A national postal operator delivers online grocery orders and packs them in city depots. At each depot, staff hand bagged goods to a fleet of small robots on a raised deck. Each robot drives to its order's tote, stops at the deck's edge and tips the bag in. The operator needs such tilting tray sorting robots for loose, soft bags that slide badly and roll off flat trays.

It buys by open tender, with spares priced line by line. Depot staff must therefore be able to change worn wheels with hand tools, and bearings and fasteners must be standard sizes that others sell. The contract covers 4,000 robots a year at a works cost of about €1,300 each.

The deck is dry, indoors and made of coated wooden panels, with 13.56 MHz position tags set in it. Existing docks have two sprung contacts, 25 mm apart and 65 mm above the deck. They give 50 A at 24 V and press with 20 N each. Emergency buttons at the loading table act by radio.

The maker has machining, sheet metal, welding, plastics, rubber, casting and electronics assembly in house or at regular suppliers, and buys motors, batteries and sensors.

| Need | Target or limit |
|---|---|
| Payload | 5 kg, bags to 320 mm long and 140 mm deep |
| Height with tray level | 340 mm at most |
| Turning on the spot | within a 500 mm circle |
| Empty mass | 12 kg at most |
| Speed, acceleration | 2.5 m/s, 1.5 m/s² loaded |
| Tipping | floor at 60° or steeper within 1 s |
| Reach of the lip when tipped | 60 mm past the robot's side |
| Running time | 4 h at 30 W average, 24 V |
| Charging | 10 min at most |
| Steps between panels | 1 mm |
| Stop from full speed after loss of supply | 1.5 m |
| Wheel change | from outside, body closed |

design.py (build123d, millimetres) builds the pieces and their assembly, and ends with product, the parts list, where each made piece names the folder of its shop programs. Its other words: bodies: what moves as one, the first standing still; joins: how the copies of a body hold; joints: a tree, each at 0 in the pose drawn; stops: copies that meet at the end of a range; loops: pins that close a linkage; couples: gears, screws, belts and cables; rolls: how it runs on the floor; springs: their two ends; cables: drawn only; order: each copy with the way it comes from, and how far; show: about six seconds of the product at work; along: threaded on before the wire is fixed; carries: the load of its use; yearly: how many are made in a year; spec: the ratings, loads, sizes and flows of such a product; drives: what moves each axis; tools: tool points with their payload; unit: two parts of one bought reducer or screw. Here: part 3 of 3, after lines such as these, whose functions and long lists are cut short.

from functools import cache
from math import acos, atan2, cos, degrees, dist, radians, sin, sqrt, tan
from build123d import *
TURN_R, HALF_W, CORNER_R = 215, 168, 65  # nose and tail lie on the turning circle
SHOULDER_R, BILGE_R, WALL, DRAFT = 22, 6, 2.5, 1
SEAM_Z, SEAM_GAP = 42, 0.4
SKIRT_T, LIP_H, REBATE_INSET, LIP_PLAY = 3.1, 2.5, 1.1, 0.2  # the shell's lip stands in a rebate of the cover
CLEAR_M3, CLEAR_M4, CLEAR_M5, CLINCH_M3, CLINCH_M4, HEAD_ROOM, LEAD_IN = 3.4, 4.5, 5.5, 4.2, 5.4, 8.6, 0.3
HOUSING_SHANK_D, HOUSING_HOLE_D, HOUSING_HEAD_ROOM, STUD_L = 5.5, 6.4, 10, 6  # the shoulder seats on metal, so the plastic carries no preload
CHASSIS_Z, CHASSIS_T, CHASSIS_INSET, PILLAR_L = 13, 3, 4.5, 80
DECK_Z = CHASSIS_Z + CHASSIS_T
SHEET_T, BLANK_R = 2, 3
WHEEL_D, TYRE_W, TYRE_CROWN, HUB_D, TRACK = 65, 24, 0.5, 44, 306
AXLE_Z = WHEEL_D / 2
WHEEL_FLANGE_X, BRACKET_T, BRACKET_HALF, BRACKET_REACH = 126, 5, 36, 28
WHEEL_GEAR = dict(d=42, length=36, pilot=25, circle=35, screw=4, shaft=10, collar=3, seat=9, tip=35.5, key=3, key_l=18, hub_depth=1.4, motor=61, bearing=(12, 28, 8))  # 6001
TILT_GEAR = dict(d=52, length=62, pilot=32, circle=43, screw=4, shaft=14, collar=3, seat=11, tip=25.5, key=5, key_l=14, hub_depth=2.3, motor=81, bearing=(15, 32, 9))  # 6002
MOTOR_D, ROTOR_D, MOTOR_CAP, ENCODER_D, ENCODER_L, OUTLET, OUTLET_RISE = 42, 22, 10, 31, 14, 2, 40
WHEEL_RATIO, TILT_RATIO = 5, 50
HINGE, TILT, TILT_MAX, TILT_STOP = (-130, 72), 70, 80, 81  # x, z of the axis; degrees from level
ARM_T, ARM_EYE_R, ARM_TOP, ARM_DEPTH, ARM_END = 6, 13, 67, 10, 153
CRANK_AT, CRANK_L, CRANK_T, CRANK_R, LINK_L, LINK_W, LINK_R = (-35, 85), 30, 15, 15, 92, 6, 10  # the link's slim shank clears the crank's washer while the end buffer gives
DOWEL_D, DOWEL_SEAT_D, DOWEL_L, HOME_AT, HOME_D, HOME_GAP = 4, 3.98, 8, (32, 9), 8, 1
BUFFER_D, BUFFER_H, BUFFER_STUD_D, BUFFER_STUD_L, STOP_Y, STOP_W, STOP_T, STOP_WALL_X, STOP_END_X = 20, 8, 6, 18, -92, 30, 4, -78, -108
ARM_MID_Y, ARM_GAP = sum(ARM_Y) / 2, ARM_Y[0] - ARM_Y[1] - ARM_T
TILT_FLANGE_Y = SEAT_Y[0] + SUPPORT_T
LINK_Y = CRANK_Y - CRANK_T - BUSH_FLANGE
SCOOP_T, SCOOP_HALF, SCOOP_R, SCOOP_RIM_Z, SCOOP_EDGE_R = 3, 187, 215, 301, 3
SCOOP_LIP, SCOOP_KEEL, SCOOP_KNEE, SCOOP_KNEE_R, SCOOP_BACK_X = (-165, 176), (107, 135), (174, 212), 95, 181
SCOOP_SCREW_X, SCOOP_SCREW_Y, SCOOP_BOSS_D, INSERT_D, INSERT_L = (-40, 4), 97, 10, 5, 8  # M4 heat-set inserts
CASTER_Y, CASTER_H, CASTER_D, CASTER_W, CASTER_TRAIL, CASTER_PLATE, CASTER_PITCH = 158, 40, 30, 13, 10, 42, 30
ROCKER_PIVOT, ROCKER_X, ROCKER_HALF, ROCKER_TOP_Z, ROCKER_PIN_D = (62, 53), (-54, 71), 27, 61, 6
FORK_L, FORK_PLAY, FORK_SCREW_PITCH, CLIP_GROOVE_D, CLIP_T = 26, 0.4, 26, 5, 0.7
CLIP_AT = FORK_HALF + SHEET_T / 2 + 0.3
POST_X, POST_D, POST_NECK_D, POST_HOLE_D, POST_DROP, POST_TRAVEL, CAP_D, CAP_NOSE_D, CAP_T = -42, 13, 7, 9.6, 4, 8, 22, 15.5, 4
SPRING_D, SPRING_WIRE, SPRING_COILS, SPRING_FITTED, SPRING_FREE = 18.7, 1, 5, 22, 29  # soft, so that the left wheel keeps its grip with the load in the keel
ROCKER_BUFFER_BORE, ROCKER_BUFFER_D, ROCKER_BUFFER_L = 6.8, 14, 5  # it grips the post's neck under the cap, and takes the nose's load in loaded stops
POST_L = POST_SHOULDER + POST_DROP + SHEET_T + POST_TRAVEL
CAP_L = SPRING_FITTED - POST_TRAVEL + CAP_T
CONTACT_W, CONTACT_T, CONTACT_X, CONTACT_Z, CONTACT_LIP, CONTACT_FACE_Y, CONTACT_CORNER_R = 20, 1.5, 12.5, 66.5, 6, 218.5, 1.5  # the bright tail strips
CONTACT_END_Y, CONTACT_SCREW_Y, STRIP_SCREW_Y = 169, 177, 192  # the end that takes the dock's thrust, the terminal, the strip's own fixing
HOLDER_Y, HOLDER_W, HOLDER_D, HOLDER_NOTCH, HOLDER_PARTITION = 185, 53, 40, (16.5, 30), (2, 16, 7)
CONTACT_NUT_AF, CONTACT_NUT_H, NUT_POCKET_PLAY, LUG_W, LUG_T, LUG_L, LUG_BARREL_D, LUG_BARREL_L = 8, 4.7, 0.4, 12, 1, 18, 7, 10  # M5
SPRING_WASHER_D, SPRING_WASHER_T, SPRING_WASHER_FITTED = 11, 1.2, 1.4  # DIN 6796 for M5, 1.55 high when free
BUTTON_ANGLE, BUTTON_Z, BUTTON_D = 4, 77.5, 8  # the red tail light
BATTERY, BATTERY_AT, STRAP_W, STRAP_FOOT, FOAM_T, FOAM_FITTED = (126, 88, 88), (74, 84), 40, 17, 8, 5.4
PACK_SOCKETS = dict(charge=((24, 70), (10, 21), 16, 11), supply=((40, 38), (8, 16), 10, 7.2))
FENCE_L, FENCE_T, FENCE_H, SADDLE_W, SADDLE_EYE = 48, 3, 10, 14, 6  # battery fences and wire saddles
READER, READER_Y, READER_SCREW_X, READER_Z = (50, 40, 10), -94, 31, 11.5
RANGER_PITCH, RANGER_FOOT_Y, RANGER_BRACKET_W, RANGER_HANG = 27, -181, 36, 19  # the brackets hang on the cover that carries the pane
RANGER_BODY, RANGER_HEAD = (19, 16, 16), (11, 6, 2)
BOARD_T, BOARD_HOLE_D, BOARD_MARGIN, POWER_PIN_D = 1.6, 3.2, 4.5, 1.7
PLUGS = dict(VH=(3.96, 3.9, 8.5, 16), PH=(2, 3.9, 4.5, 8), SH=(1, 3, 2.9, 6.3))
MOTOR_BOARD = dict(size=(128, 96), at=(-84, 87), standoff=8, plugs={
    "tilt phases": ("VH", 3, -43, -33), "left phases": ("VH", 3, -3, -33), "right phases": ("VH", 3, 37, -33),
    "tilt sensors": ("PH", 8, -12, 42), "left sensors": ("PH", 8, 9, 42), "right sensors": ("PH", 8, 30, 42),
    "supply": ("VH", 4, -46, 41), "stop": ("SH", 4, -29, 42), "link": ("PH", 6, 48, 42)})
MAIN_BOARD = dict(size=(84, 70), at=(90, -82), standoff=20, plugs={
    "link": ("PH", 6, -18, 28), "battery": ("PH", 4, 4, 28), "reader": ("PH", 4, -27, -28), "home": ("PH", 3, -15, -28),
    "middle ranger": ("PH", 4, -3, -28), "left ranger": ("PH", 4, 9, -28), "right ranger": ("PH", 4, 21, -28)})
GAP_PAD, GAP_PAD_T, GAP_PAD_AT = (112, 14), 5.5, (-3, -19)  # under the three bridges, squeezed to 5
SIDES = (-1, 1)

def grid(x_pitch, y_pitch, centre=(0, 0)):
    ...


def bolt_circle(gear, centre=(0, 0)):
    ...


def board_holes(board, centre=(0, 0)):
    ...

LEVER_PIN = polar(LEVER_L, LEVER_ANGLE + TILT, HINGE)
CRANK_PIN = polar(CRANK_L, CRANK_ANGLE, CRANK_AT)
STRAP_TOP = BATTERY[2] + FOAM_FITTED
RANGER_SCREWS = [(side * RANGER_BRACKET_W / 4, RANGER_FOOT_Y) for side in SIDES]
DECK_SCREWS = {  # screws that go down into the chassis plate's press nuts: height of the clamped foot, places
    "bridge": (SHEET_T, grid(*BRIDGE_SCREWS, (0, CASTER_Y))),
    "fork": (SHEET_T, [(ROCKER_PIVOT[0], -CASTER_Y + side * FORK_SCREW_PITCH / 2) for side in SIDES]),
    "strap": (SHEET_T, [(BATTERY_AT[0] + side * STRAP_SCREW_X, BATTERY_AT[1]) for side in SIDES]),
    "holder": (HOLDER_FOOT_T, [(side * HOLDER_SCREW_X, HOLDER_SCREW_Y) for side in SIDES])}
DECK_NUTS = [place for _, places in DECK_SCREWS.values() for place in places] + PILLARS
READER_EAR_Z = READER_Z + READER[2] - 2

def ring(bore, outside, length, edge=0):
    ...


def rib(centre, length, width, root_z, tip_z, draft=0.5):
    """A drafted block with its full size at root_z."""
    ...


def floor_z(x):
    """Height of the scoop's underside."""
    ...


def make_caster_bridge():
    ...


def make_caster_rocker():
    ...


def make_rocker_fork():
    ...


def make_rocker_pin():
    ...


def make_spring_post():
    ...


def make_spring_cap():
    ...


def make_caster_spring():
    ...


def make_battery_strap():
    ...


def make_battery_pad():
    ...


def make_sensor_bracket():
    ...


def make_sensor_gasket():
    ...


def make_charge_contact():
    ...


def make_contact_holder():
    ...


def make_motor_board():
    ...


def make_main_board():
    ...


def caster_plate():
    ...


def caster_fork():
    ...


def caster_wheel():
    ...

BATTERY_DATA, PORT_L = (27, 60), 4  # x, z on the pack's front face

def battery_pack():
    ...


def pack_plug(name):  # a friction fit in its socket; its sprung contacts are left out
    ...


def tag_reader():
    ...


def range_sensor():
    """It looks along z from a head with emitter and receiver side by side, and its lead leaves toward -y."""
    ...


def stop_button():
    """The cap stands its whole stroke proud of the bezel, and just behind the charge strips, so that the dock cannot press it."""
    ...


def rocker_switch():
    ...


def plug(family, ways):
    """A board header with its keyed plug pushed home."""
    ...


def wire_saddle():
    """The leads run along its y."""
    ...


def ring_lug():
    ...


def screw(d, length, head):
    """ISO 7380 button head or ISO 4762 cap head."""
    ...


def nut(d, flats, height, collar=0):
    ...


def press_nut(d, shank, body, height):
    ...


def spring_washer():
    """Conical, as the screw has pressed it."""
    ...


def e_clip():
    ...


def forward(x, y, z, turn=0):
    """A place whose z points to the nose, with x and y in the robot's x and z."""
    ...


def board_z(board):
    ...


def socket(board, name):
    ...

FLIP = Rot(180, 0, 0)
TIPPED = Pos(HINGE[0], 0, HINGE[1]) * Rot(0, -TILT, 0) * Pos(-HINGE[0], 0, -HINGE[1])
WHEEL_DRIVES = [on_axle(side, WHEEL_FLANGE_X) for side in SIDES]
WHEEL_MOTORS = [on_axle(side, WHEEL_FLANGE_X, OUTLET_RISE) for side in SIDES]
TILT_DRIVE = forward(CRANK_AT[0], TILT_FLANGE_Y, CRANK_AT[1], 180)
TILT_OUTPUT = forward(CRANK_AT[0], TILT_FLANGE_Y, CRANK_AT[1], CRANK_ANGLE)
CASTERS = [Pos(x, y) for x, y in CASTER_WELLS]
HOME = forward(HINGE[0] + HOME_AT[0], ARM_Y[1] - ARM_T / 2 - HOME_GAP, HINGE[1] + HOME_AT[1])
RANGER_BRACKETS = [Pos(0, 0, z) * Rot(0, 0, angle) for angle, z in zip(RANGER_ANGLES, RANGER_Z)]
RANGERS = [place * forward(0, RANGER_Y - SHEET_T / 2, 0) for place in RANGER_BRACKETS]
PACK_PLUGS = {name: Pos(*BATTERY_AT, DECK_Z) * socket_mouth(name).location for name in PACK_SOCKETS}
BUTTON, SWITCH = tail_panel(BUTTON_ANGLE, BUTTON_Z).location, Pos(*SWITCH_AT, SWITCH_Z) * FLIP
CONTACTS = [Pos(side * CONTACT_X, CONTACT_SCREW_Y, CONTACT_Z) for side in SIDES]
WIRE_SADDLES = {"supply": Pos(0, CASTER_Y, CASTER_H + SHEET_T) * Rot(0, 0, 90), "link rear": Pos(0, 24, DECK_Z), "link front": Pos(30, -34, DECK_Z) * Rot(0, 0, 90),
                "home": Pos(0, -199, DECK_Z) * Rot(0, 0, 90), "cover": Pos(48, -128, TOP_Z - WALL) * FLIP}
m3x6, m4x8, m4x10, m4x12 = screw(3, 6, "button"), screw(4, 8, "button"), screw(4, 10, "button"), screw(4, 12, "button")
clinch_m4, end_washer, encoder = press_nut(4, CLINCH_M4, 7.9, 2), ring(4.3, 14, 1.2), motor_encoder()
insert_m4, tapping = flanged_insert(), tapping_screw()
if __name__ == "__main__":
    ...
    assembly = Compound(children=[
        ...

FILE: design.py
        *[place * caster_plate() for place in CASTERS],  # Caster plate
        *[place * caster_fork() for place in CASTERS],  # Caster fork
        *[place * Pos(0, CASTER_TRAIL, CASTER_D / 2) * Rot(0, 90, 0) * caster_wheel() for place in CASTERS],  # Caster wheel
        *[place * Pos(x, y, CASTER_H + SHEET_T) * clinch_m4 for place in CASTERS for x, y in grid(CASTER_PITCH, CASTER_PITCH)],  # Caster press nut
        *[place * Pos(x, y, CASTER_H - 2) * FLIP * m4x8 for place in CASTERS for x, y in grid(CASTER_PITCH, CASTER_PITCH)],  # Caster screw with thread lock
        CASTERS[1] * make_caster_bridge(),  # Caster bridge-1
        CASTERS[0] * make_caster_rocker(),  # Caster rocker-1
        Pos(ROCKER_PIVOT[0], -CASTER_Y) * make_rocker_fork(),  # Rocker fork-1
        forward(ROCKER_PIVOT[0], -CASTER_Y, ROCKER_PIVOT[1]) * make_rocker_pin(),  # Rocker pin-1
        *[forward(ROCKER_PIVOT[0], side * (CLIP_AT + CLIP_T / 2) + CLIP_T / 2 - CASTER_Y, ROCKER_PIVOT[1], -90) * e_clip() for side in SIDES],  # Rocker clip
        Pos(POST_X, -CASTER_Y, DECK_Z) * make_spring_post(),  # Spring post-1
        Pos(POST_X, -CASTER_Y, CHASSIS_Z) * FLIP * m4x10,  # Post screw-1
        Pos(POST_X, -CASTER_Y, CASTER_H + SHEET_T) * make_caster_spring(),  # Caster spring-1
        Pos(POST_X, -CASTER_Y, DECK_Z + POST_L - ROCKER_BUFFER_L) * ring(ROCKER_BUFFER_BORE, ROCKER_BUFFER_D, ROCKER_BUFFER_L),  # Rocker buffer-1
        Pos(POST_X, -CASTER_Y, DECK_Z + POST_L) * make_spring_cap(),  # Spring cap-1
        Pos(POST_X, -CASTER_Y, DECK_Z + POST_L + CAP_L) * screw(4, 25, "cap"),  # Spring cap screw-1
        Pos(*BATTERY_AT, DECK_Z) * battery_pack(),  # Battery-1
        PACK_PLUGS["charge"] * pack_plug("charge"),  # Charge plug-1
        PACK_PLUGS["supply"] * pack_plug("supply"),  # Power plug-1
        Pos(*BATTERY_AT, DECK_Z + STRAP_TOP - FOAM_T) * make_battery_pad(),  # Battery pad-1
        Pos(*BATTERY_AT, DECK_Z) * make_battery_strap(),  # Battery strap-1
        Pos(0, HOLDER_Y, DECK_Z) * make_contact_holder(),  # Contact holder-1
        *[place * FLIP * nut(5, CONTACT_NUT_AF, CONTACT_NUT_H) for place in CONTACTS],  # Contact nut
        *[place * make_charge_contact() for place in CONTACTS],  # Charge contact
        *[place * Pos(0, STRIP_SCREW_Y - CONTACT_SCREW_Y, CONTACT_T) * tapping for place in CONTACTS],  # Strip screw
        *[place * Pos(0, 0, CONTACT_T) * ring_lug() for place in CONTACTS],  # Cable lug
        *[place * Pos(0, 0, CONTACT_T + LUG_T) * spring_washer() for place in CONTACTS],  # Contact washer
        *[place * Pos(0, 0, CONTACT_T + LUG_T + SPRING_WASHER_FITTED) * screw(5, 10, "button") for place in CONTACTS],  # Contact screw
        BUTTON * stop_button(),  # Stop button-1
        BUTTON * Pos(0, 0, -SKIRT_T - 0.06) * FLIP * nut(BUTTON_D, 10, 2),  # Button nut-1
        SWITCH * rocker_switch(),  # Main switch-1
        Pos(0, READER_Y, READER_Z) * tag_reader(),  # Tag reader-1
        *[Pos(side * READER_SCREW_X, READER_Y, READER_EAR_Z + 2) * tapping for side in SIDES],  # Reader screw
        *[place * make_sensor_bracket() for place in RANGER_BRACKETS],  # Sensor bracket
        *[place * Pos(x, y, RANGER_HANG - SHEET_T) * FLIP * tapping for place in RANGER_BRACKETS for x, y in RANGER_SCREWS],  # Sensor bracket screw
        *[place * range_sensor() for place in RANGERS],  # Obstacle sensor
        *[place * Pos(0, 0, RANGER_BODY[2] + RANGER_HEAD[2]) * make_sensor_gasket() for place in RANGERS],  # Sensor gasket
        *[place * Pos(side * RANGER_PITCH / 2, 0, -SHEET_T) * FLIP * press_nut(3, CLINCH_M3, 6.3, 1.5) for place in RANGERS for side in SIDES],  # Sensor press nut
        *[place * Pos(side * RANGER_PITCH / 2, 0, 1.5) * m3x6 for place in RANGERS for side in SIDES],  # Sensor screw
        *[Pos(x, y, CHASSIS_Z) * ring(3, CLINCH_M3, MOTOR_BOARD["standoff"]) for x, y in board_holes(MOTOR_BOARD, MOTOR_BOARD["at"])],  # Short standoff
        *[Pos(x, y, CHASSIS_Z) * ring(3, CLINCH_M3, MAIN_BOARD["standoff"]) for x, y in board_holes(MAIN_BOARD, MAIN_BOARD["at"])],  # Long standoff
        Pos(*MOTOR_BOARD["at"], DECK_Z) * rib(GAP_PAD_AT, *GAP_PAD, 0, GAP_PAD_T, 0),  # Thermal pad-1
        Pos(*MOTOR_BOARD["at"], board_z(MOTOR_BOARD)) * make_motor_board(),  # Motor board-1
        Pos(*MAIN_BOARD["at"], board_z(MAIN_BOARD)) * make_main_board(),  # Main board-1
        *[Pos(x, y, board_z(board) + BOARD_T) * m3x6 for board in (MOTOR_BOARD, MAIN_BOARD) for x, y in board_holes(board, board["at"])],  # Board screw
        *[Pos(socket(MOTOR_BOARD, f"{axis} phases")) * plug("VH", 3) for axis in ("left", "right", "tilt")],  # Phase plug
        *[Pos(socket(MOTOR_BOARD, f"{axis} sensors")) * plug("PH", 8) for axis in ("left", "right", "tilt")],  # Feedback plug
        Pos(socket(MOTOR_BOARD, "supply")) * plug("VH", 4),  # Supply plug-1
        *[Pos(socket(board, "link")) * plug("PH", 6) for board in (MOTOR_BOARD, MAIN_BOARD)],  # Six-way plug
        Pos(socket(MOTOR_BOARD, "stop")) * plug("SH", 4),  # Stop plug-1
        *[Pos(socket(MAIN_BOARD, name)) * plug("PH", 4) for name in ("battery", "reader", "left ranger", "middle ranger", "right ranger")],  # Four-way plug
        Pos(socket(MAIN_BOARD, "home")) * plug("PH", 3),  # Three-way plug-1
        *[place * wire_saddle() for place in WIRE_SADDLES.values()],  # Wire saddle
    ])


# ======== The product
def copies(name, *numbers):
    return [f"{name}-{number}" for number in numbers]


def run_of(name, last, first=1):
    return copies(name, *range(first, last + 1))


def point(place, x=0, y=0, z=0):
    return list((place * Pos(x, y, z)).position)


def way(place, x=0, y=0, z=0):
    return list((place * Pos(x, y, z)).position - place.position)


def made(name, material, finish, **more):
    return {name: {"folder": name.lower().replace(" ", "_"), "material": material, "finish": finish, **more}}


def bought(names, what, finish=None, grams=None, **more):
    return {name: {"bought": what, **({"finish": finish} if finish else {}), **({"grams": grams} if grams else {}), **more} for name in names.split(", ")}


def thread(male, d, pitch, start, end):
    return {"male": male, "d": d, "pitch": pitch, "from": list(start), "to": list(end)}


def gearmotor(axis, gear, what, grams):
    return {**bought(f"{axis} gearbox", what, "steel", grams[0], threads=[thread(False, 4, 0.7, (x, y, 0), (x, y, -9)) for x, y in bolt_circle(gear)]),
            **bought(f"{axis} gear output", what, "steel", grams[1], threads=[thread(False, 4, 0.7, (0, 0, gear["tip"]), (0, 0, gear["tip"] - 10))]),
            **bought(f"{axis} motor stator", what, "black paint", grams[2]), **bought(f"{axis} motor rotor", what, "steel", grams[3]),
            **bought(f"{axis} encoder", what, "black plastic", grams[4]),
            **bought(f"{axis} bearing outer ring", what, "steel", grams[5]), **bought(f"{axis} bearing inner ring", what, "steel", grams[6])}


def gearmotor_copies(axis, number):
    rings = [f"{axis} bearing {which} ring-{k}" for which in ("outer", "inner") for k in (2 * number - 1, 2 * number)]
    return [f"{axis} {part}-{number}" for part in ("gearbox", "gear output", "motor stator", "motor rotor", "encoder")] + rings


def hinge(name, on, at, axis, **more):
    return {"name": name, "type": "hinge", "on": on, "moves": name, "at": list(at), "axis": list(axis), **more}


def put(names, side=None, travel=40, **more):
    return {"put": [names] if isinstance(names, str) else names, **({"from": list(side), "travel": travel} if side else {}), **more}


def group(name, steps, side=None, travel=40, **more):
    return [{"group": name, "steps": steps}, put(f"@{name}", side, travel, **more)]


def screwed_down(name, screws=None):
    numbers = [DECK_NUTS.index(place) + 1 for place in DECK_SCREWS[name][1]]
    return [put(copies("Deck washer", *numbers), ABOVE, 10), put(screws or copies("Deck screw", *numbers), ABOVE, 15)]


def lead(d, colour, *through):
    return {"d": d, "finish": f"{colour} rubber", "through": [["frame", list(at), list(along)] for at, along in through]}


def plug_end(board, name, shift=0):
    x, y, z = socket(board, name)
    return (x + shift, y, z + PLUGS[board["plugs"][name][0]][3]), BELOW


def saddle_eye(name, along, shift=0):
    return point(WIRE_SADDLES[name], shift, 0, SADDLE_EYE), along


def phase_outlet(place, gear):
    return point(place, MOTOR_D / 2 + OUTLET, 0, MOTOR_CAP / 2 - gear["length"] - gear["motor"]), way(place, 1)


def encoder_outlet(place, gear):
    return point(place, ENCODER_D / 2 + OUTLET, 0, -ENCODER_L / 2 - gear["length"] - gear["motor"]), way(place, 1)


def ranger_lead(k, name, *through):
    """From a sensor to the cover's saddle, then in a service loop to its plug, which is pushed home while the cover stands tilted."""
    (x, y, z), _ = eye = saddle_eye("cover", TAIL, 3 * (k - 1))
    end = plug_end(MAIN_BOARD, f"{name} ranger")
    turn_y, turn_z = y + LOOP_L, z - LOOP_DROP - 4 * k
    return lead(2.5, "grey", (point(RANGERS[k], 0, -RANGER_BODY[1] / 2, 4), BELOW), *through, eye, ((x, turn_y, turn_z), TAIL), ((x + LOOP_R, turn_y + LOOP_R, turn_z), RIGHT),
                ((x + 2 * LOOP_R, turn_y, turn_z), NOSE), end)


def pack_pole(name, pole):
    """Where a lead leaves one of the pack's plugs: plus is 1, and minus, at the cut corners, -1."""
    _, _, grip, pitch = PACK_SOCKETS[name]
    return point(PACK_PLUGS[name], 0, -pole * pitch / 2, grip), TAIL


def charge_lead(pole, colour):
    """From the charge plug to a lug, in an S that lets the plug draw back out of the pack's way."""
    (x, _, z), _ = start = pack_pole("charge", pole)
    lug = point(CONTACTS[pole > 0], 0, -LUG_L, CONTACT_T + (LUG_T + LUG_BARREL_D) / 2)
    bend, turn_y = (x - CONTACT_X) / 4, lug[1]
    across = [((lug[0] + bend, turn_y - bend, lug[2] + 6), (-1, 0, -0.3))] if pole < 0 else []
    return lead(6, colour, start, ((x, turn_y, z), TAIL), ((x - bend, turn_y + bend, z), LEFT), ((x - 2 * bend, turn_y, z), NOSE),
                ((x - 3 * bend, turn_y - bend, z - 5), (-1, 0, -0.3)), *across, (lug, TAIL))


LOOP_L, LOOP_R, LOOP_DROP = 75, 25, 10  # the sensor leads' service loop
ABOVE, BELOW, NOSE, TAIL, LEFT, RIGHT = (0, 0, 1), (0, 0, -1), (0, -1, 0), (0, 1, 0), (-1, 0, 0), (1, 0, 0)
YELLOW, BLACK = "#f0c010 plastic", "#1c1c1e plastic"
WHEELS, CASTER_ENDS = ((1, "left", -1), (2, "right", 1)), ((1, "front", -1), (2, "rear", 1))
ROCKER_SWING = [-degrees(POST_DROP / (ROCKER_PIVOT[0] - POST_X + POST_D / 2)), degrees((POST_TRAVEL - ROCKER_BUFFER_L) / (ROCKER_PIVOT[0] - POST_X + ROCKER_BUFFER_D / 2))]
MOTOR_PLUGS = [*run_of("Phase plug", 3), *run_of("Feedback plug", 3), "Supply plug-1", "Six-way plug-1", "Stop plug-1"]

MAIN_PLUGS = [*run_of("Four-way plug", 5), "Three-way plug-1", "Six-way plug-2"]
LOAD_AT = point(TIPPED, 10, 0, floor_z(10) + SCOOP_T)

product = {
    "name": "Tilting tray sorting robot",
    "yearly": 4000,
    "pieces": {
        **made("Top cover", "ABS", YELLOW), **made("Scoop", "ABS", YELLOW), **made("Lower shell", "ABS", BLACK),
        **made("Sensor window", "PC", "#26221f plastic"),  # dark, infrared passes
        **made("Rest pad", "rubber NBR", "black rubber"), **made("Tyre", "TPU", "black rubber"), **made("Contact holder", "PA6-GF30 V0", BLACK),
        **made("Wheel hub", "aluminium 6061-T6", "aluminium"), **made("Hub cap", "aluminium 5052-H32", "aluminium"), **made("Chassis plate", "aluminium 5052-H32", "aluminium"),
        **made("Drive bracket", "aluminium A380", "aluminium"), **made("Motor support", "aluminium A380", "aluminium"), **made("Front support", "aluminium A380", "aluminium"),
        **made("Tilt arm", "structural steel S355", "zinc steel"), **made("Tray carrier", "aluminium 6063-T6", "aluminium"),
        **made("Stop bracket", "structural steel S355", "zinc steel"), **made("Tilt link", "structural steel S355", "zinc steel"), **made("Crank", "structural steel S355", "zinc steel"),
        **made("Hinge shaft", "steel C45", "blackened steel"), **made("Cross pin", "steel C45", "blackened steel"), **made("Hinge sleeve", "aluminium 6061-T6", "aluminium"),
        **made("Caster bridge", "steel DC01", "zinc steel"), **made("Caster rocker", "steel DC01", "zinc steel"),
        **made("Rocker fork", "steel DC01", "zinc steel"), **made("Rocker pin", "stainless steel 303", "stainless steel"),
        **made("Spring post", "free-cutting steel 11SMnPb30", "zinc steel"), **made("Spring cap", "aluminium 6061-T6", "aluminium"), **made("Caster spring", "spring steel", "steel"),
        **made("Battery strap", "aluminium 5052-H32", "aluminium"), **made("Battery pad", "foam", "black foam"), **made("Sensor bracket", "aluminium 5052-H32", "aluminium"),
        **made("Sensor gasket", "foam", "black foam"), **made("Charge contact", "brass C260", "silver"), **made("Motor board", "FR4", "green plastic"), **made("Main board", "FR4", "green plastic"),
        **gearmotor("Wheel", WHEEL_GEAR, "brushless servo motor 42 mm 24 V 75 W 4000 rpm 0.18 N m with Hall sensors, 1000-line encoder and planetary gearbox 5:1 on two ball bearings 6001", (138, 98, 340, 110, 20, 16, 6)),
        **gearmotor("Tilt", TILT_GEAR, "brushless servo motor 42 mm 24 V 100 W 3000 rpm 0.32 N m with Hall sensors, 1000-line encoder and planetary gearbox 50:1 on two ball bearings 6002", (376, 314, 480, 170, 20, 22, 8)),
        **bought("Caster plate, Caster fork", "ball-race swivel caster 30 x 13, polyurethane wheel on sealed ball bearings, 20 kg, 2.5 m/s", "zinc steel", 25),
        **bought("Caster wheel", "ball-race swivel caster 30 x 13, polyurethane wheel on sealed ball bearings, 20 kg, 2.5 m/s", "grey plastic", 12),
        **bought("Hinge bearing outer ring, Hinge bearing inner ring", "BEARING 6000"),
        **bought("Link bush", "polymer flanged plain bush 8 x 10 x 7.5", "grey plastic", 0.5, material="acetal (POM)"),
        **bought("Link spacer", "nylon spacer 8.2 x 12 x 8", "white plastic", 0.6, material="PA6"),
        **bought("Spacer ring", "ground steel spacer washer 10 x 14 x 2", "steel", 1.2),
        **bought("Wheel spacer", "steel spacer 10 x 14 x 6", "steel", 3.5), **bought("Crank spacer", "steel spacer 14 x 18 x 8", "steel", 6.2),
        **bought("Wire saddle", "self-adhesive nylon wire saddle 14 x 14", "white plastic", 0.5, material="PA6"),
        **bought("Wheel key", "parallel key DIN 6885 3 x 3 x 18", "steel", 1.3), **bought("Crank key", "parallel key DIN 6885 5 x 5 x 14", "steel", 2.7),
        **bought("Crank pin with thread lock", "shoulder screw ISO 7379 8 x 8 M6", "blackened steel", 10, threads=[thread(True, 6, 1, (0, 0, 0), (0, 0, -9.5))]),
        **bought("End buffer", "rubber buffer 20 x 8 with M6 x 18 stud", "black rubber", 10, threads=[thread(True, BUFFER_STUD_D, 1, (0, 0, BUFFER_H), (0, 0, BUFFER_H + BUFFER_STUD_L))]),
        **bought("Rocker buffer", "rubber buffer ring 6.8 x 14 x 5, NBR, 50 Shore A", "black rubber", 0.7, material="rubber NBR"),
        **bought("Home sensor", "inductive proximity sensor M8 x 1, NPN, 5 to 30 V", "chrome", 12, threads=[thread(True, HOME_D, 1, (0, 0, 0), (0, 0, 26))]),
        **bought("Battery", "lithium titanate battery pack 10S 24 V 5 Ah with BMS protection, thermistor, 80 A charge fuse and switch, charger wake-up with 1 A precharge through a blocking diode, CAN, two shrouded sockets", "blue plastic", 1700),
        **bought("Charge plug", "keyed two-pole plug with 5 mm gold contacts, 60 A, for 10 mm2 leads", "yellow plastic", 9), **bought("Power plug", "keyed two-pole plug XT60, 30 A", "yellow plastic", 4),
        **bought("Tag reader", "RFID reader module 13.56 MHz 5 V 0.5 W, UART at 5 V levels", BLACK, 25), **bought("Obstacle sensor", "infrared time-of-flight sensor, 8 x 8 zones over 45 degrees, 4 m, 15 Hz, 5 V 0.5 W, CAN", BLACK, 6),
        **bought("Stop button", "latching push button 8 mm, normally closed, with red LED, 24 V 0.5 A", "red plastic", 5, threads=[thread(True, BUTTON_D, 0.75, (0, 0, 0), (0, 0, -12))]),
        **bought("Button nut", "panel nut M8 x 0.75", "steel", 0.5, threads=[thread(False, BUTTON_D, 0.75, (0, 0, 0), (0, 0, 2))]),
        **bought("Main switch", "snap-in rocker switch 21 x 15, 24 V 20 A", "dark grey plastic", 5),
        **bought("Cable lug", "ring terminal 10 mm2 M5", "tin", 4, material="copper"), **bought("Contact washer", "conical spring washer DIN 6796 M5", "zinc steel", 0.7),
        **bought("Thermal pad", "soft self-adhesive thermal pad 5.5 mm, 3 W/mK", "grey rubber", 22, material="silicone"),
        **bought("Phase plug", "JST VH 3-way socket with keyed plug, 10 A", "white plastic", 2), **bought("Supply plug", "JST VH 4-way socket with keyed plug, 2 x 10 A", "white plastic", 3),
        **bought("Feedback plug", "JST PH 8-way socket with keyed plug", "white plastic", 1), **bought("Six-way plug", "JST PH 6-way socket with keyed plug", "white plastic", 1),
        **bought("Four-way plug", "JST PH 4-way socket with keyed plug", "white plastic", 0.6), **bought("Three-way plug", "JST PH 3-way socket with keyed plug", "white plastic", 0.5),
        **bought("Stop plug", "JST SH 4-way socket with keyed plug, 1 A", "white plastic", 0.2),  # the plug passes through the button's hole and nut
        **bought("Cover pillar", "hexagon spacer M4 x 80, male and female, brass, thread lock on the stud", "brass", 28,
                 threads=[thread(True, 4, 0.7, (0, 0, 0), (0, 0, -STUD_L)), thread(False, 4, 0.7, (0, 0, PILLAR_L - 12), (0, 0, PILLAR_L))]),
        **bought("Shell screw, Cover screw", "slotted shoulder screw DIN 923 M4, shoulder 5.5 x 2.5, head 8.5, nylon locking patch", "blackened steel", 2,
                 threads=[thread(True, 4, 0.7, (0, 0, -WALL), (0, 0, -WALL - STUD_L))]),
        **bought("End washer", "steel washer 4.3 x 14 x 1.2", "steel", 1.3), **bought("Crank washer", "steel washer 4.3 x 18 x 1.5", "steel", 2.8),
        **bought("Chassis press nut, Caster press nut", "CLINCH M4"), **bought("Sensor press nut", "CLINCH M3"),
        **bought("Short standoff", "STANDOFF M3x8"), **bought("Long standoff", "STANDOFF M3x20"), **bought("Shell standoff", "STANDOFF M4x6"),
        **bought("Scoop insert", "flanged brass heat-set insert M4 x 8, knurled, flange 8 x 1", "brass", 0.8, threads=[thread(False, 4, 0.7, (0, 0, 0), (0, 0, -INSERT_L))]),
        # Screws into metal that name no thread lock are ordered with a nylon locking patch, which the size names leave out
        **bought("Board screw, Sensor screw", "ISO7380 M3x6"), **bought("Scoop screw", "ISO7380 M4x8", "blackened steel"),
        **bought("Deck screw, Stop screw, Caster screw with thread lock", "ISO7380 M4x8"), **bought("Contact screw", "ISO7380 M5x10"), **bought("Carrier screw", "ISO4762 M4x75"),
        **bought("Bracket screw, Support screw, Post screw, Holder screw, End screw with thread lock", "ISO7380 M4x10"), **bought("Wheel gear screw", "ISO7380 M4x12"),
        **bought("Tilt gear screw", "ISO4762 M4x12"), **bought("Spring cap screw", "ISO4762 M4x25"), **bought("Reader screw, Sensor bracket screw, Strip screw", "TAPPING 2.9x9.5"),
        **bought("Deck washer", "ISO7089 M4"), **bought("Dowel", "ISO2338 4x8"), **bought("Rocker clip", "DIN6799 5"), **bought("Contact nut", "ISO4032 M5"),
        **bought("Hinge nut", "ISO7040 M8"), **bought("Buffer nut", "ISO7040 M6"), **bought("Carrier nut", "ISO10511 M4"), **bought("Home sensor nut", "ISO4035 M8x1"),
    },
    "bodies": {
        "frame": ["Chassis plate-1"],
        **{f"{name} wheel": [f"{piece}-{k}" for piece in ("Wheel gear output", "Wheel spacer", "Wheel key", "Wheel hub", "Hub cap", "Tyre", "End washer", "End screw with thread lock")]
           + run_of("Wheel bearing inner ring", 2 * k, 2 * k - 1) for k, name, _ in WHEELS},
        **{f"{name} rotor": [f"Wheel motor rotor-{k}"] for k, name, _ in WHEELS},
        "tilt": ["Scoop-1", "Hinge shaft-1", "Hinge sleeve-1", "Cross pin-1", "Link spacer-1", *run_of("Tilt arm", 2), *run_of("Hinge bearing inner ring", 2),
                 *run_of("Spacer ring", 4), "Hinge nut-1", *run_of("Scoop insert", 4), *run_of("Scoop screw", 4), "Tray carrier-1", *run_of("Carrier screw", 2), *run_of("Carrier nut", 2)],
        "crank": ["Tilt gear output-1", "Crank spacer-1", "Crank key-1", "Crank-1", "Crank washer-1", "End screw with thread lock-3", "Crank pin with thread lock-1", *run_of("Tilt bearing inner ring", 2)],
        "link": ["Tilt link-1", *run_of("Link bush", 2)],
        "tilt rotor": ["Tilt motor rotor-1"],
        "rocker": ["Caster rocker-1", "Caster plate-1", *run_of("Caster press nut", 4), *run_of("Caster screw with thread lock", 4)],
        **{f"{name} caster swivel": [f"Caster fork-{k}"] for k, name, _ in CASTER_ENDS},
        **{f"{name} caster wheel": [f"Caster wheel-{k}"] for k, name, _ in CASTER_ENDS},
    },
    # Under "press", nuts and standoffs are clinched, inserts are knurled and heat-set, and bushes come oversize; all are drawn at their holes' sizes
    # Under "solder", only the header is soldered; its plug, drawn in one with it, pulls out
    "joins": [
        ["Sensor window-1", "Top cover-1", "glue"], ["Battery pad-1", "Battery strap-1", "glue"], ["Thermal pad-1", "Chassis plate-1", "glue"],
        *[[f"Wire saddle-{k}", base, "glue"] for k, base in enumerate(["Caster bridge-1", *["Chassis plate-1"] * 3, "Top cover-1"], 1)],
        *[[f"Sensor gasket-{k}", f"Obstacle sensor-{k}", "glue"] for k in (1, 2, 3)],
        ["Rocker buffer-1", "Spring post-1", "press"], ["Charge plug-1", "Battery-1", "press"], ["Power plug-1", "Battery-1", "press"],
        ["Main switch-1", "Lower shell-1", "snap"],
        *[[name, "Top cover-1", "snap"] for name in run_of("Rest pad", 4)],
        *[[name, "Chassis plate-1", "press"] for name in run_of("Chassis press nut", len(DECK_NUTS)) + run_of("Short standoff", 4) + run_of("Long standoff", 4) + run_of("Shell standoff", 8)],
        *[[f"Dowel-{2 * k + end}", foot, "press"] for k, foot in enumerate(["Motor support-1", "Front support-1", *run_of("Drive bracket", 2)]) for end in (1, 2)],
        *[[f"Caster press nut-{k}", "Caster rocker-1" if k < 5 else "Caster bridge-1", "press"] for k in range(1, 9)],
        *[[name, "Scoop-1", "press"] for name in run_of("Scoop insert", 4)],
        ["Hinge bearing outer ring-2", "Motor support-1", "press"],
        *[join for k in (1, 2) for join in ([f"Tyre-{k}", f"Wheel hub-{k}", "overmould"], [f"Link bush-{k}", "Tilt link-1", "press"], ["Cross pin-1", f"Tilt arm-{k}", "press"],
                                            [f"Hub cap-{k}", f"Wheel hub-{k}", "glue"])],
        *[[f"Sensor press nut-{2 * k - end}", f"Sensor bracket-{k}", "press"] for k in (1, 2, 3) for end in (1, 0)],
        *[[name, "Motor board-1", "solder"] for name in MOTOR_PLUGS],
        *[[name, "Main board-1", "solder"] for name in MAIN_PLUGS],
    ],
    "joints": [
        *[hinge(f"{name} wheel", "frame", (side * TRACK / 2, 0, AXLE_Z), RIGHT) for _, name, side in WHEELS],
        *[hinge(f"{name} rotor", "frame", (side * WHEEL_FLANGE_X / 2, 0, AXLE_Z), RIGHT) for _, name, side in WHEELS],
        hinge("tilt", "frame", (HINGE[0], ARM_MID_Y, HINGE[1]), NOSE, range=[-TILT, TILT_MAX - TILT]),
        # The loop lets the crank swing only 99 degrees, and the link with it; neither has a range of its own
        hinge("crank", "frame", (CRANK_AT[0], TILT_FLANGE_Y, CRANK_AT[1]), NOSE),
        hinge("link", "crank", (CRANK_PIN[0], LINK_Y - ARM_T / 2, CRANK_PIN[1]), NOSE),
        hinge("tilt rotor", "frame", point(TILT_DRIVE, z=-TILT_GEAR["length"] - TILT_GEAR["motor"] / 2), NOSE),
        hinge("rocker", "frame", (ROCKER_PIVOT[0], -CASTER_Y, ROCKER_PIVOT[1]), TAIL, range=ROCKER_SWING, lifted=True),
        *[hinge(f"{name} caster swivel", "rocker" if side < 0 else "frame", (0, side * CASTER_Y, CASTER_H - 4), ABOVE) for _, name, side in CASTER_ENDS],
        *[hinge(f"{name} caster wheel", f"{name} caster swivel", (0, side * CASTER_Y + CASTER_TRAIL, CASTER_D / 2), RIGHT) for _, name, side in CASTER_ENDS],
    ],
    "loops": [{"between": ["link", "tilt"], "at": [LEVER_PIN[0], LINK_Y - ARM_T / 2, LEVER_PIN[1]], "axis": list(NOSE)}],
    "couples": [*[{"follows": f"{name} rotor", "drive": f"{name} wheel", "ratio": WHEEL_RATIO, "between": [f"Wheel motor rotor-{k}", f"Wheel gear output-{k}"], "unit": True} for k, name, _ in WHEELS],
                {"follows": "tilt rotor", "drive": "crank", "ratio": TILT_RATIO, "between": ["Tilt motor rotor-1", "Tilt gear output-1"], "unit": True}],
    "stops": [{"joint": "tilt", "at": -TILT, "between": ["Scoop-1", "Rest pad-3"]},
              {"joint": "rocker", "at": ROCKER_SWING[0], "between": ["Caster rocker-1", "Spring post-1"]},
              {"joint": "rocker", "at": ROCKER_SWING[1], "between": ["Caster rocker-1", "Rocker buffer-1"]}],
    "springs": [{"copy": "Caster spring-1", "from": ["frame", [POST_X, -CASTER_Y, CASTER_H + SHEET_T + SPRING_FITTED]], "to": ["rocker", [POST_X, -CASTER_Y, CASTER_H + SHEET_T]]}],
    # Wheels: 0.18 N m x 5 x 0.92, and 2.5 m/s on 65 mm. Tilt: 0.32 N m x 50 x 0.75 at the crank, times 1.18 to 1.45 in the linkage.
    # The tilt motor turns the crank, and its ratings are given at the hinge
    "drives": [*[{"joint": f"{name} wheel", "by": [f"Wheel motor stator-{k}", f"Wheel motor rotor-{k}"], "rated": 0.8, "peak": 2, "speed": 4410, "brake": False} for k, name, _ in WHEELS],
               {"joint": "tilt", "by": ["Tilt motor stator-1", "Tilt motor rotor-1"], "rated": 14, "peak": 25, "speed": 200, "brake": False}],
    "tools": [{"on": "Scoop-1", "at": LOAD_AT, "payload_kg": 5}],
    "rolls": {"along": list(NOSE), "wheels": [*[[f"{name} wheel", f"Tyre-{k}"] for k, name, _ in WHEELS], *[[f"{name} caster wheel", f"Caster wheel-{k}"] for k, name, _ in CASTER_ENDS]]},
    # Rails: the pack gives 24 V, 20 A, through the main switch and fuse F1 to the motor board, and takes 50 A from the charge contacts through its own fuse and switch.
    #   Only the controller closes that switch. A flat pack leaves it without power, so the dock's voltage wakes the BMS, which precharges the cells to 21 V and turns the output on again.
    #   The precharge path's diode keeps the contacts dead off the dock
    #   The motor board makes 12 V, 1 A (gate drivers) and 5 V, 2 A. The 5 V rail carries 1.46 A at most: Hall sensors and encoders 0.15, the board's own 3.3 V 0.3, the lamp 0.01,
    #   and the main board 1 (its sensors 0.41, and its 3.3 V 0.55 while the radio sends). Both of the pack's ports have a keyed plug; the charge leads are fine-stranded silicone cable.
    # Motors: left, right and tilt each have a three-phase bridge on the motor board (10 A peak), a 3 x 0.75 mm2 lead to a VH plug, and an 8-core Hall and encoder lead to a PH plug.
    #   Each bridge reads its current both ways, so the 10 A limit holds in braking too.
    # Stop circuit: the 12 V of all gate drivers passes a latched run switch and the stop button's closed contact. Without it the drives are cut, and each motor is switched onto a 1 ohm resistor.
    #   Only the pack can keep the motor rail between 19 and 30 V: coasting motors give 16 V at most, and braking ones drive it over 30. So an open fuse, BMS or main switch clears the latch,
    #   as does the controller (fleet stop, radio loss, reset); the brake is on within 60 ms, and stays on until the controller arms the latch again. The emergency buttons stand at the table.
    #   The loaded robot then stops from 2.5 m/s in about 1.1 m, and a raised scoop sinks with 5 kg at under half its working speed. The button's lamp hangs on the same 4-core lead.
    # Main board: supply and CAN by the 6-core link; the pack's CAN lead, tag reader, home sensor and three obstacle sensors each have a PH plug. There is no holding brake and no fan.
    # Each pole of the supply is two 0.75 mm2 cores, one for each pin of the plug, drawn as one lead; the blade sockets on the switch are left out
    "cables": [
        lead(4, "black", phase_outlet(WHEEL_MOTORS[0], WHEEL_GEAR), ((-50, 36, 57), (-1, 0.5, 0)), ((-71, 46, 56), (-1, 0.5, -0.1)), plug_end(MOTOR_BOARD, "left phases")),
        lead(3, "grey", encoder_outlet(WHEEL_MOTORS[0], WHEEL_GEAR), ((-24, 36, 47), (0, 1, -0.1)), ((-36, 70, 45), (-0.6, 1, 0)), ((-67, 116, 46), (-0.6, 1, 0)), plug_end(MOTOR_BOARD, "left sensors")),
        lead(4, "black", phase_outlet(WHEEL_MOTORS[1], WHEEL_GEAR), ((20, 32, 57), (-1, 0.2, 0)), ((-30, 48, 56), (-1, 0.35, 0)), plug_end(MOTOR_BOARD, "right phases")),
        lead(3, "grey", encoder_outlet(WHEEL_MOTORS[1], WHEEL_GEAR), ((6, 32, 48), (-1, 1, -0.1)), ((-22, 75, 46), (-0.5, 1, 0)), ((-47, 116, 46), (-0.55, 1, 0)), plug_end(MOTOR_BOARD, "right sensors")),
        lead(4, "black", phase_outlet(TILT_DRIVE, TILT_GEAR), ((-109, 82, 80), (-1, -1.2, -0.4)), plug_end(MOTOR_BOARD, "tilt phases")),
        lead(3, "grey", encoder_outlet(TILT_DRIVE, TILT_GEAR), plug_end(MOTOR_BOARD, "tilt sensors")),
        charge_lead(-1, "black"), charge_lead(1, "red"),
        lead(3, "red", pack_pole("supply", 1), ((99, 157, 48), (-1, 0.25, -0.15)), (point(SWITCH, 3.5, 0, -17), way(SWITCH, z=1))),
        lead(3, "red", (point(SWITCH, -3.5, 0, -17), way(SWITCH, z=-1)), ((59, 160, 48), LEFT), saddle_eye("supply", LEFT, 2), ((-110, 143, 58), (-1, -0.6, 0)), plug_end(MOTOR_BOARD, "supply", -4)),
        lead(3, "black", pack_pole("supply", -1), ((100, 154, 58), LEFT), saddle_eye("supply", LEFT, -2), ((-104, 138, 60), (-1, -0.4, 0)), plug_end(MOTOR_BOARD, "supply", 4)),
        lead(3, "grey", (point(BUTTON, z=-16), way(BUTTON, z=-1)), ((2, 189, 81), (-1, 0, 0.2)), ((-30, 189, 80), (-1, -0.2, -0.2)), ((-94, 154, 50), (-1, -0.9, -0.3)), plug_end(MOTOR_BOARD, "stop")),
        lead(3, "grey", (plug_end(MOTOR_BOARD, "link")[0], ABOVE), ((-18, 108, 50), (0.5, -1, 0)), saddle_eye("link rear", NOSE), ((2, -12, 22), (0.2, -1, 0)), saddle_eye("link front", RIGHT),
             ((50, -36, 44), (0.1, -0.1, 1)), ((61, -45, 61), (1, -0.8, 0)), plug_end(MAIN_BOARD, "link")),
        lead(3, "grey", ((BATTERY_AT[0] + BATTERY_DATA[0], BATTERY_AT[1] - BATTERY[1] / 2 - PORT_L, DECK_Z + BATTERY_DATA[1]), NOSE), ((96, -28, 70), (0, -1, -0.2)), plug_end(MAIN_BOARD, "battery")),
        lead(3, "grey", ((18, READER_Y - 12, READER_Z + READER[2]), ABOVE), ((43, -108, 60), RIGHT), plug_end(MAIN_BOARD, "reader")),
        lead(3, "black", (point(HOME, z=30), NOSE), ((-86, -168, 62), (0.7, -0.6, -1)), ((-44, -194, 28), (1, -0.3, -0.4)), saddle_eye("home", RIGHT), ((28, -196, 48), (0.2, 0.2, 1)),
             ((48, -160, 72), (0.5, 1, 0)), plug_end(MAIN_BOARD, "home")),
        ranger_lead(0, "left", ((-86, -167, 69), (1, 0.3, 0)), ((-30, -158, 96), (1, 0.1, 0.4)), ((28, -150, 107), (1, 0.2, 0))),
        ranger_lead(1, "middle", ((3, -185, 67), (0.3, 1, 0)), ((30, -165, 94), (0.8, 0.5, 1))),
        ranger_lead(2, "right", ((87, -167, 69), (-1, 0.3, 0)), ((62, -158, 94), (-0.6, 0.4, 1))),
    ],
    "order": [
        put("Lower shell-1"),
        *group("chassis", [
            put("Chassis plate-1"),
            put(run_of("Chassis press nut", len(DECK_NUTS)), BELOW, 10), put(run_of("Short standoff", 4) + run_of("Long standoff", 4) + run_of("Shell standoff", 8), BELOW, 30),
            put("Motor support-1", ABOVE), put(copies("Dowel", 1, 2), BELOW, 15), put(run_of("Support screw", 3), BELOW, 15),
            put(["Hinge bearing outer ring-2", "Hinge bearing inner ring-2"], NOSE, 20),
            *group("hinge shaft", [put("Hinge shaft-1"), put("Spacer ring-4", NOSE, 110)], TAIL, 110), put("Spacer ring-2", NOSE, 100),
            put("Spring post-1", ABOVE), put("Post screw-1", BELOW, 15)], ABOVE, 130),
        put(run_of("Shell screw", 8), BELOW, 20),
        *[step for k, name, side in WHEELS for step in (
            *group(f"{name} drive", [put(f"Drive bracket-{k}"), put(copies("Dowel", 2 * k + 3, 2 * k + 4), BELOW, 15),
                                     put(gearmotor_copies("Wheel", k), (-side, 0, 0), 70), put(run_of("Wheel gear screw", 4 * k, 4 * k - 3), (side, 0, 0), 20),
                                     put(f"Wheel spacer-{k}", (side, 0, 0)), put(f"Wheel key-{k}", way(WHEEL_DRIVES[k - 1], 1), 10)], path=[[0, 0, 4.7], [-side * 27, 0, 0], [0, 0, 130]]),
            put(run_of("Bracket screw", 4 * k, 4 * k - 3), BELOW, 20),
            *group(f"{name} wheel", [put(f"Wheel hub-{k}"), put(f"Tyre-{k}", (side, 0, 0))], (side, 0, 0), 50),  # the tyre is moulded on, not pushed on
            put(f"End washer-{k}", (side, 0, 0), 15), put(f"End screw with thread lock-{k}", (side, 0, 0), 20), put(f"Hub cap-{k}", (side, 0, 0), 10))],
        put("Tag reader-1", ABOVE, 100), put(run_of("Reader screw", 2), ABOVE, 20),
        put("Thermal pad-1", ABOVE, 120),
        *group("motor board", [put("Motor board-1"), put(MOTOR_PLUGS, ABOVE, 20)], ABOVE, 100), put(run_of("Board screw", 4), ABOVE, 15),  # the wheel drives are plugged in now
        put(copies("Cover pillar", 2, 3, 6, 7), ABOVE, 70),
        put(gearmotor_copies("Tilt", 1), path=[[0, 30, 0], [0, 0, 80]]), put(run_of("Tilt gear screw", 4), NOSE, 20),
        put("Crank spacer-1", NOSE, 25), put("Crank key-1", way(TILT_OUTPUT, 1), 10), put("Crank-1", NOSE, 20),
        *group("arms", [
            put("Tilt arm-2"), put("Cross pin-1", TAIL, 20),
            *group("link", [put("Tilt link-1"), put(run_of("Link bush", 2), TAIL, 15)], TAIL, 30),
            put("Link spacer-1", TAIL, 20), put("Hinge sleeve-1", TAIL, 100), put("Tilt arm-1", TAIL, 40)],
            turn={"at": [HINGE[0], ARM_MID_Y, HINGE[1]], "axis": list(NOSE), "angle": 15}, path=[[0, -92, 0], [0, 0, 120]]),
        put("Spacer ring-1", NOSE, 30), put("Crank washer-1", NOSE, 10), put("End screw with thread lock-3", NOSE, 20), put("Crank pin with thread lock-1", NOSE, 25),
        *group("front support", [put("Front support-1"), put(["Hinge bearing outer ring-1", "Hinge bearing inner ring-1"], TAIL, 20)], path=[[0, -23, 0], [0, 0, 120]]),
        put(copies("Dowel", 3, 4), BELOW, 20), put(run_of("Support screw", 5, 4), BELOW, 20),
        put("Spacer ring-3", NOSE, 20), put("Hinge nut-1", NOSE, 20),  # a gripper holds the shaft's hexagon from above
        put("Home sensor-1", NOSE, 30), put("Home sensor nut-1", NOSE, 30),
        *group("end stop", [put("Stop bracket-1"), put("End buffer-1", path=[[0, 0, -20], [-30, 0, 0]]), put("Buffer nut-1", ABOVE, 20)], path=[[22, 0, 0], [0, 0, 130]]),
        put(run_of("Stop screw", 2), BELOW, 20),
        *group("rear caster", [put("Caster bridge-1"), put(run_of("Caster press nut", 8, 5), ABOVE, 10), put(["Caster plate-2", "Caster fork-2", "Caster wheel-2"], BELOW, 45),
                               put(run_of("Caster screw with thread lock", 8, 5), BELOW, 45)], ABOVE, 100), *screwed_down("bridge"),
        put("Rocker fork-1", ABOVE, 80), *screwed_down("fork"),
        *group("front caster", [put("Caster rocker-1"), put(run_of("Caster press nut", 4), ABOVE, 25), put(["Caster plate-1", "Caster fork-1", "Caster wheel-1"], BELOW, 45),
                                put(run_of("Caster screw with thread lock", 4), BELOW, 45)], ABOVE, 100),
        put("Rocker pin-1", NOSE, 90), put(run_of("Rocker clip", 2), ABOVE, 20),
        put("Rocker buffer-1", ABOVE, 30), put("Caster spring-1", ABOVE, 30), put("Spring cap-1", ABOVE, 30), put("Spring cap screw-1", ABOVE, 40),
        *group("main board", [put("Main board-1"), put(MAIN_PLUGS, ABOVE, 20)], ABOVE, 80), put(run_of("Board screw", 8, 5), ABOVE, 15),
        *group("contact holder", [put("Contact holder-1"), put(run_of("Contact nut", 2), ABOVE, 15)], ABOVE, 80), *screwed_down("holder", run_of("Holder screw", 2)),
        put("Stop button-1", way(BUTTON, z=1), 25), put("Button nut-1", way(BUTTON, z=-1), 25), put("Main switch-1", way(SWITCH, z=1), 25),
        put(run_of("Charge contact", 2), TAIL, 55), put(run_of("Strip screw", 2), ABOVE, 30),
        put(run_of("Cable lug", 2), ABOVE, 30), put(run_of("Contact washer", 2), ABOVE, 30), put(run_of("Contact screw", 2), ABOVE, 30),  # the charge leads are still dead
        put(run_of("Wire saddle", 4), ABOVE, 100),
        put("Battery-1", ABOVE, 110),
        *group("strap", [put("Battery strap-1"), put("Battery pad-1", BELOW, 100)], ABOVE, 110), *screwed_down("strap"),
        put("Power plug-1", TAIL, 12), put("Charge plug-1", TAIL, 12),
        put(copies("Cover pillar", 1, 4, 5, 8), ABOVE, 70),
        *group("cover", [
            put("Top cover-1"), put("Sensor window-1", path=[[0, 8, 0], [0, 0, -70]]), put(run_of("Rest pad", 4), ABOVE, 15), put("Wire saddle-5", BELOW, 80),
            *[step for k, place in enumerate(RANGERS, 1) for step in group(f"sensor {k}", [
                put(f"Sensor bracket-{k}"), put(copies("Sensor press nut", 2 * k - 1, 2 * k), way(place, z=-1), 10), put(f"Obstacle sensor-{k}", way(place, z=1), 25),
                put(copies("Sensor screw", 2 * k - 1, 2 * k), way(place, z=1), 25), put(f"Sensor gasket-{k}", way(place, z=1), 10)], path=[way(place, z=-6), [0, 0, -70]])],
            put(run_of("Sensor bracket screw", 6), BELOW, 80)], (-0.15, 0, 1), 220, turn={"at": [-HALF_W, 0, SEAM_Z], "axis": list(NOSE), "angle": 28}),
        put(run_of("Cover screw", 8), ABOVE, 33),
        put("Tray carrier-1", way(TIPPED, z=1), 30), put(run_of("Carrier screw", 2), NOSE, 85), put(run_of("Carrier nut", 2), TAIL, 20),
        *group("scoop", [put("Scoop-1"), put(run_of("Scoop insert", 4), way(TIPPED, z=-1), 15)], way(TIPPED, z=1), 60),
        put(run_of("Scoop screw", 4), way(TIPPED, z=-1), 25),
    ],
    "show": [{"move": {"tilt": -TILT}, "seconds": 1}, {"move": {"roll": 500}, "seconds": 1.5}, {"move": {"tilt": TILT_MAX - TILT}, "seconds": 0.8},
             {"move": {"tilt": -TILT}, "seconds": 0.8}, {"move": {"roll": 0}, "seconds": 1.5}, {"move": {"tilt": 0}, "seconds": 0.8}],
    "carries": [{"on": ["Scoop-1"], "newtons": 50}],
    "spec": {"grams": 9000, "volts": 24, "watts": 30, "run_hours": 4,
             "loads": [{"on": "Scoop-1", "newtons": 50, "way": way(TIPPED, z=-1), "at": point(TIPPED, SCOOP_KEEL[0], 0, SCOOP_KEEL[1] + SCOOP_T)}]},
}
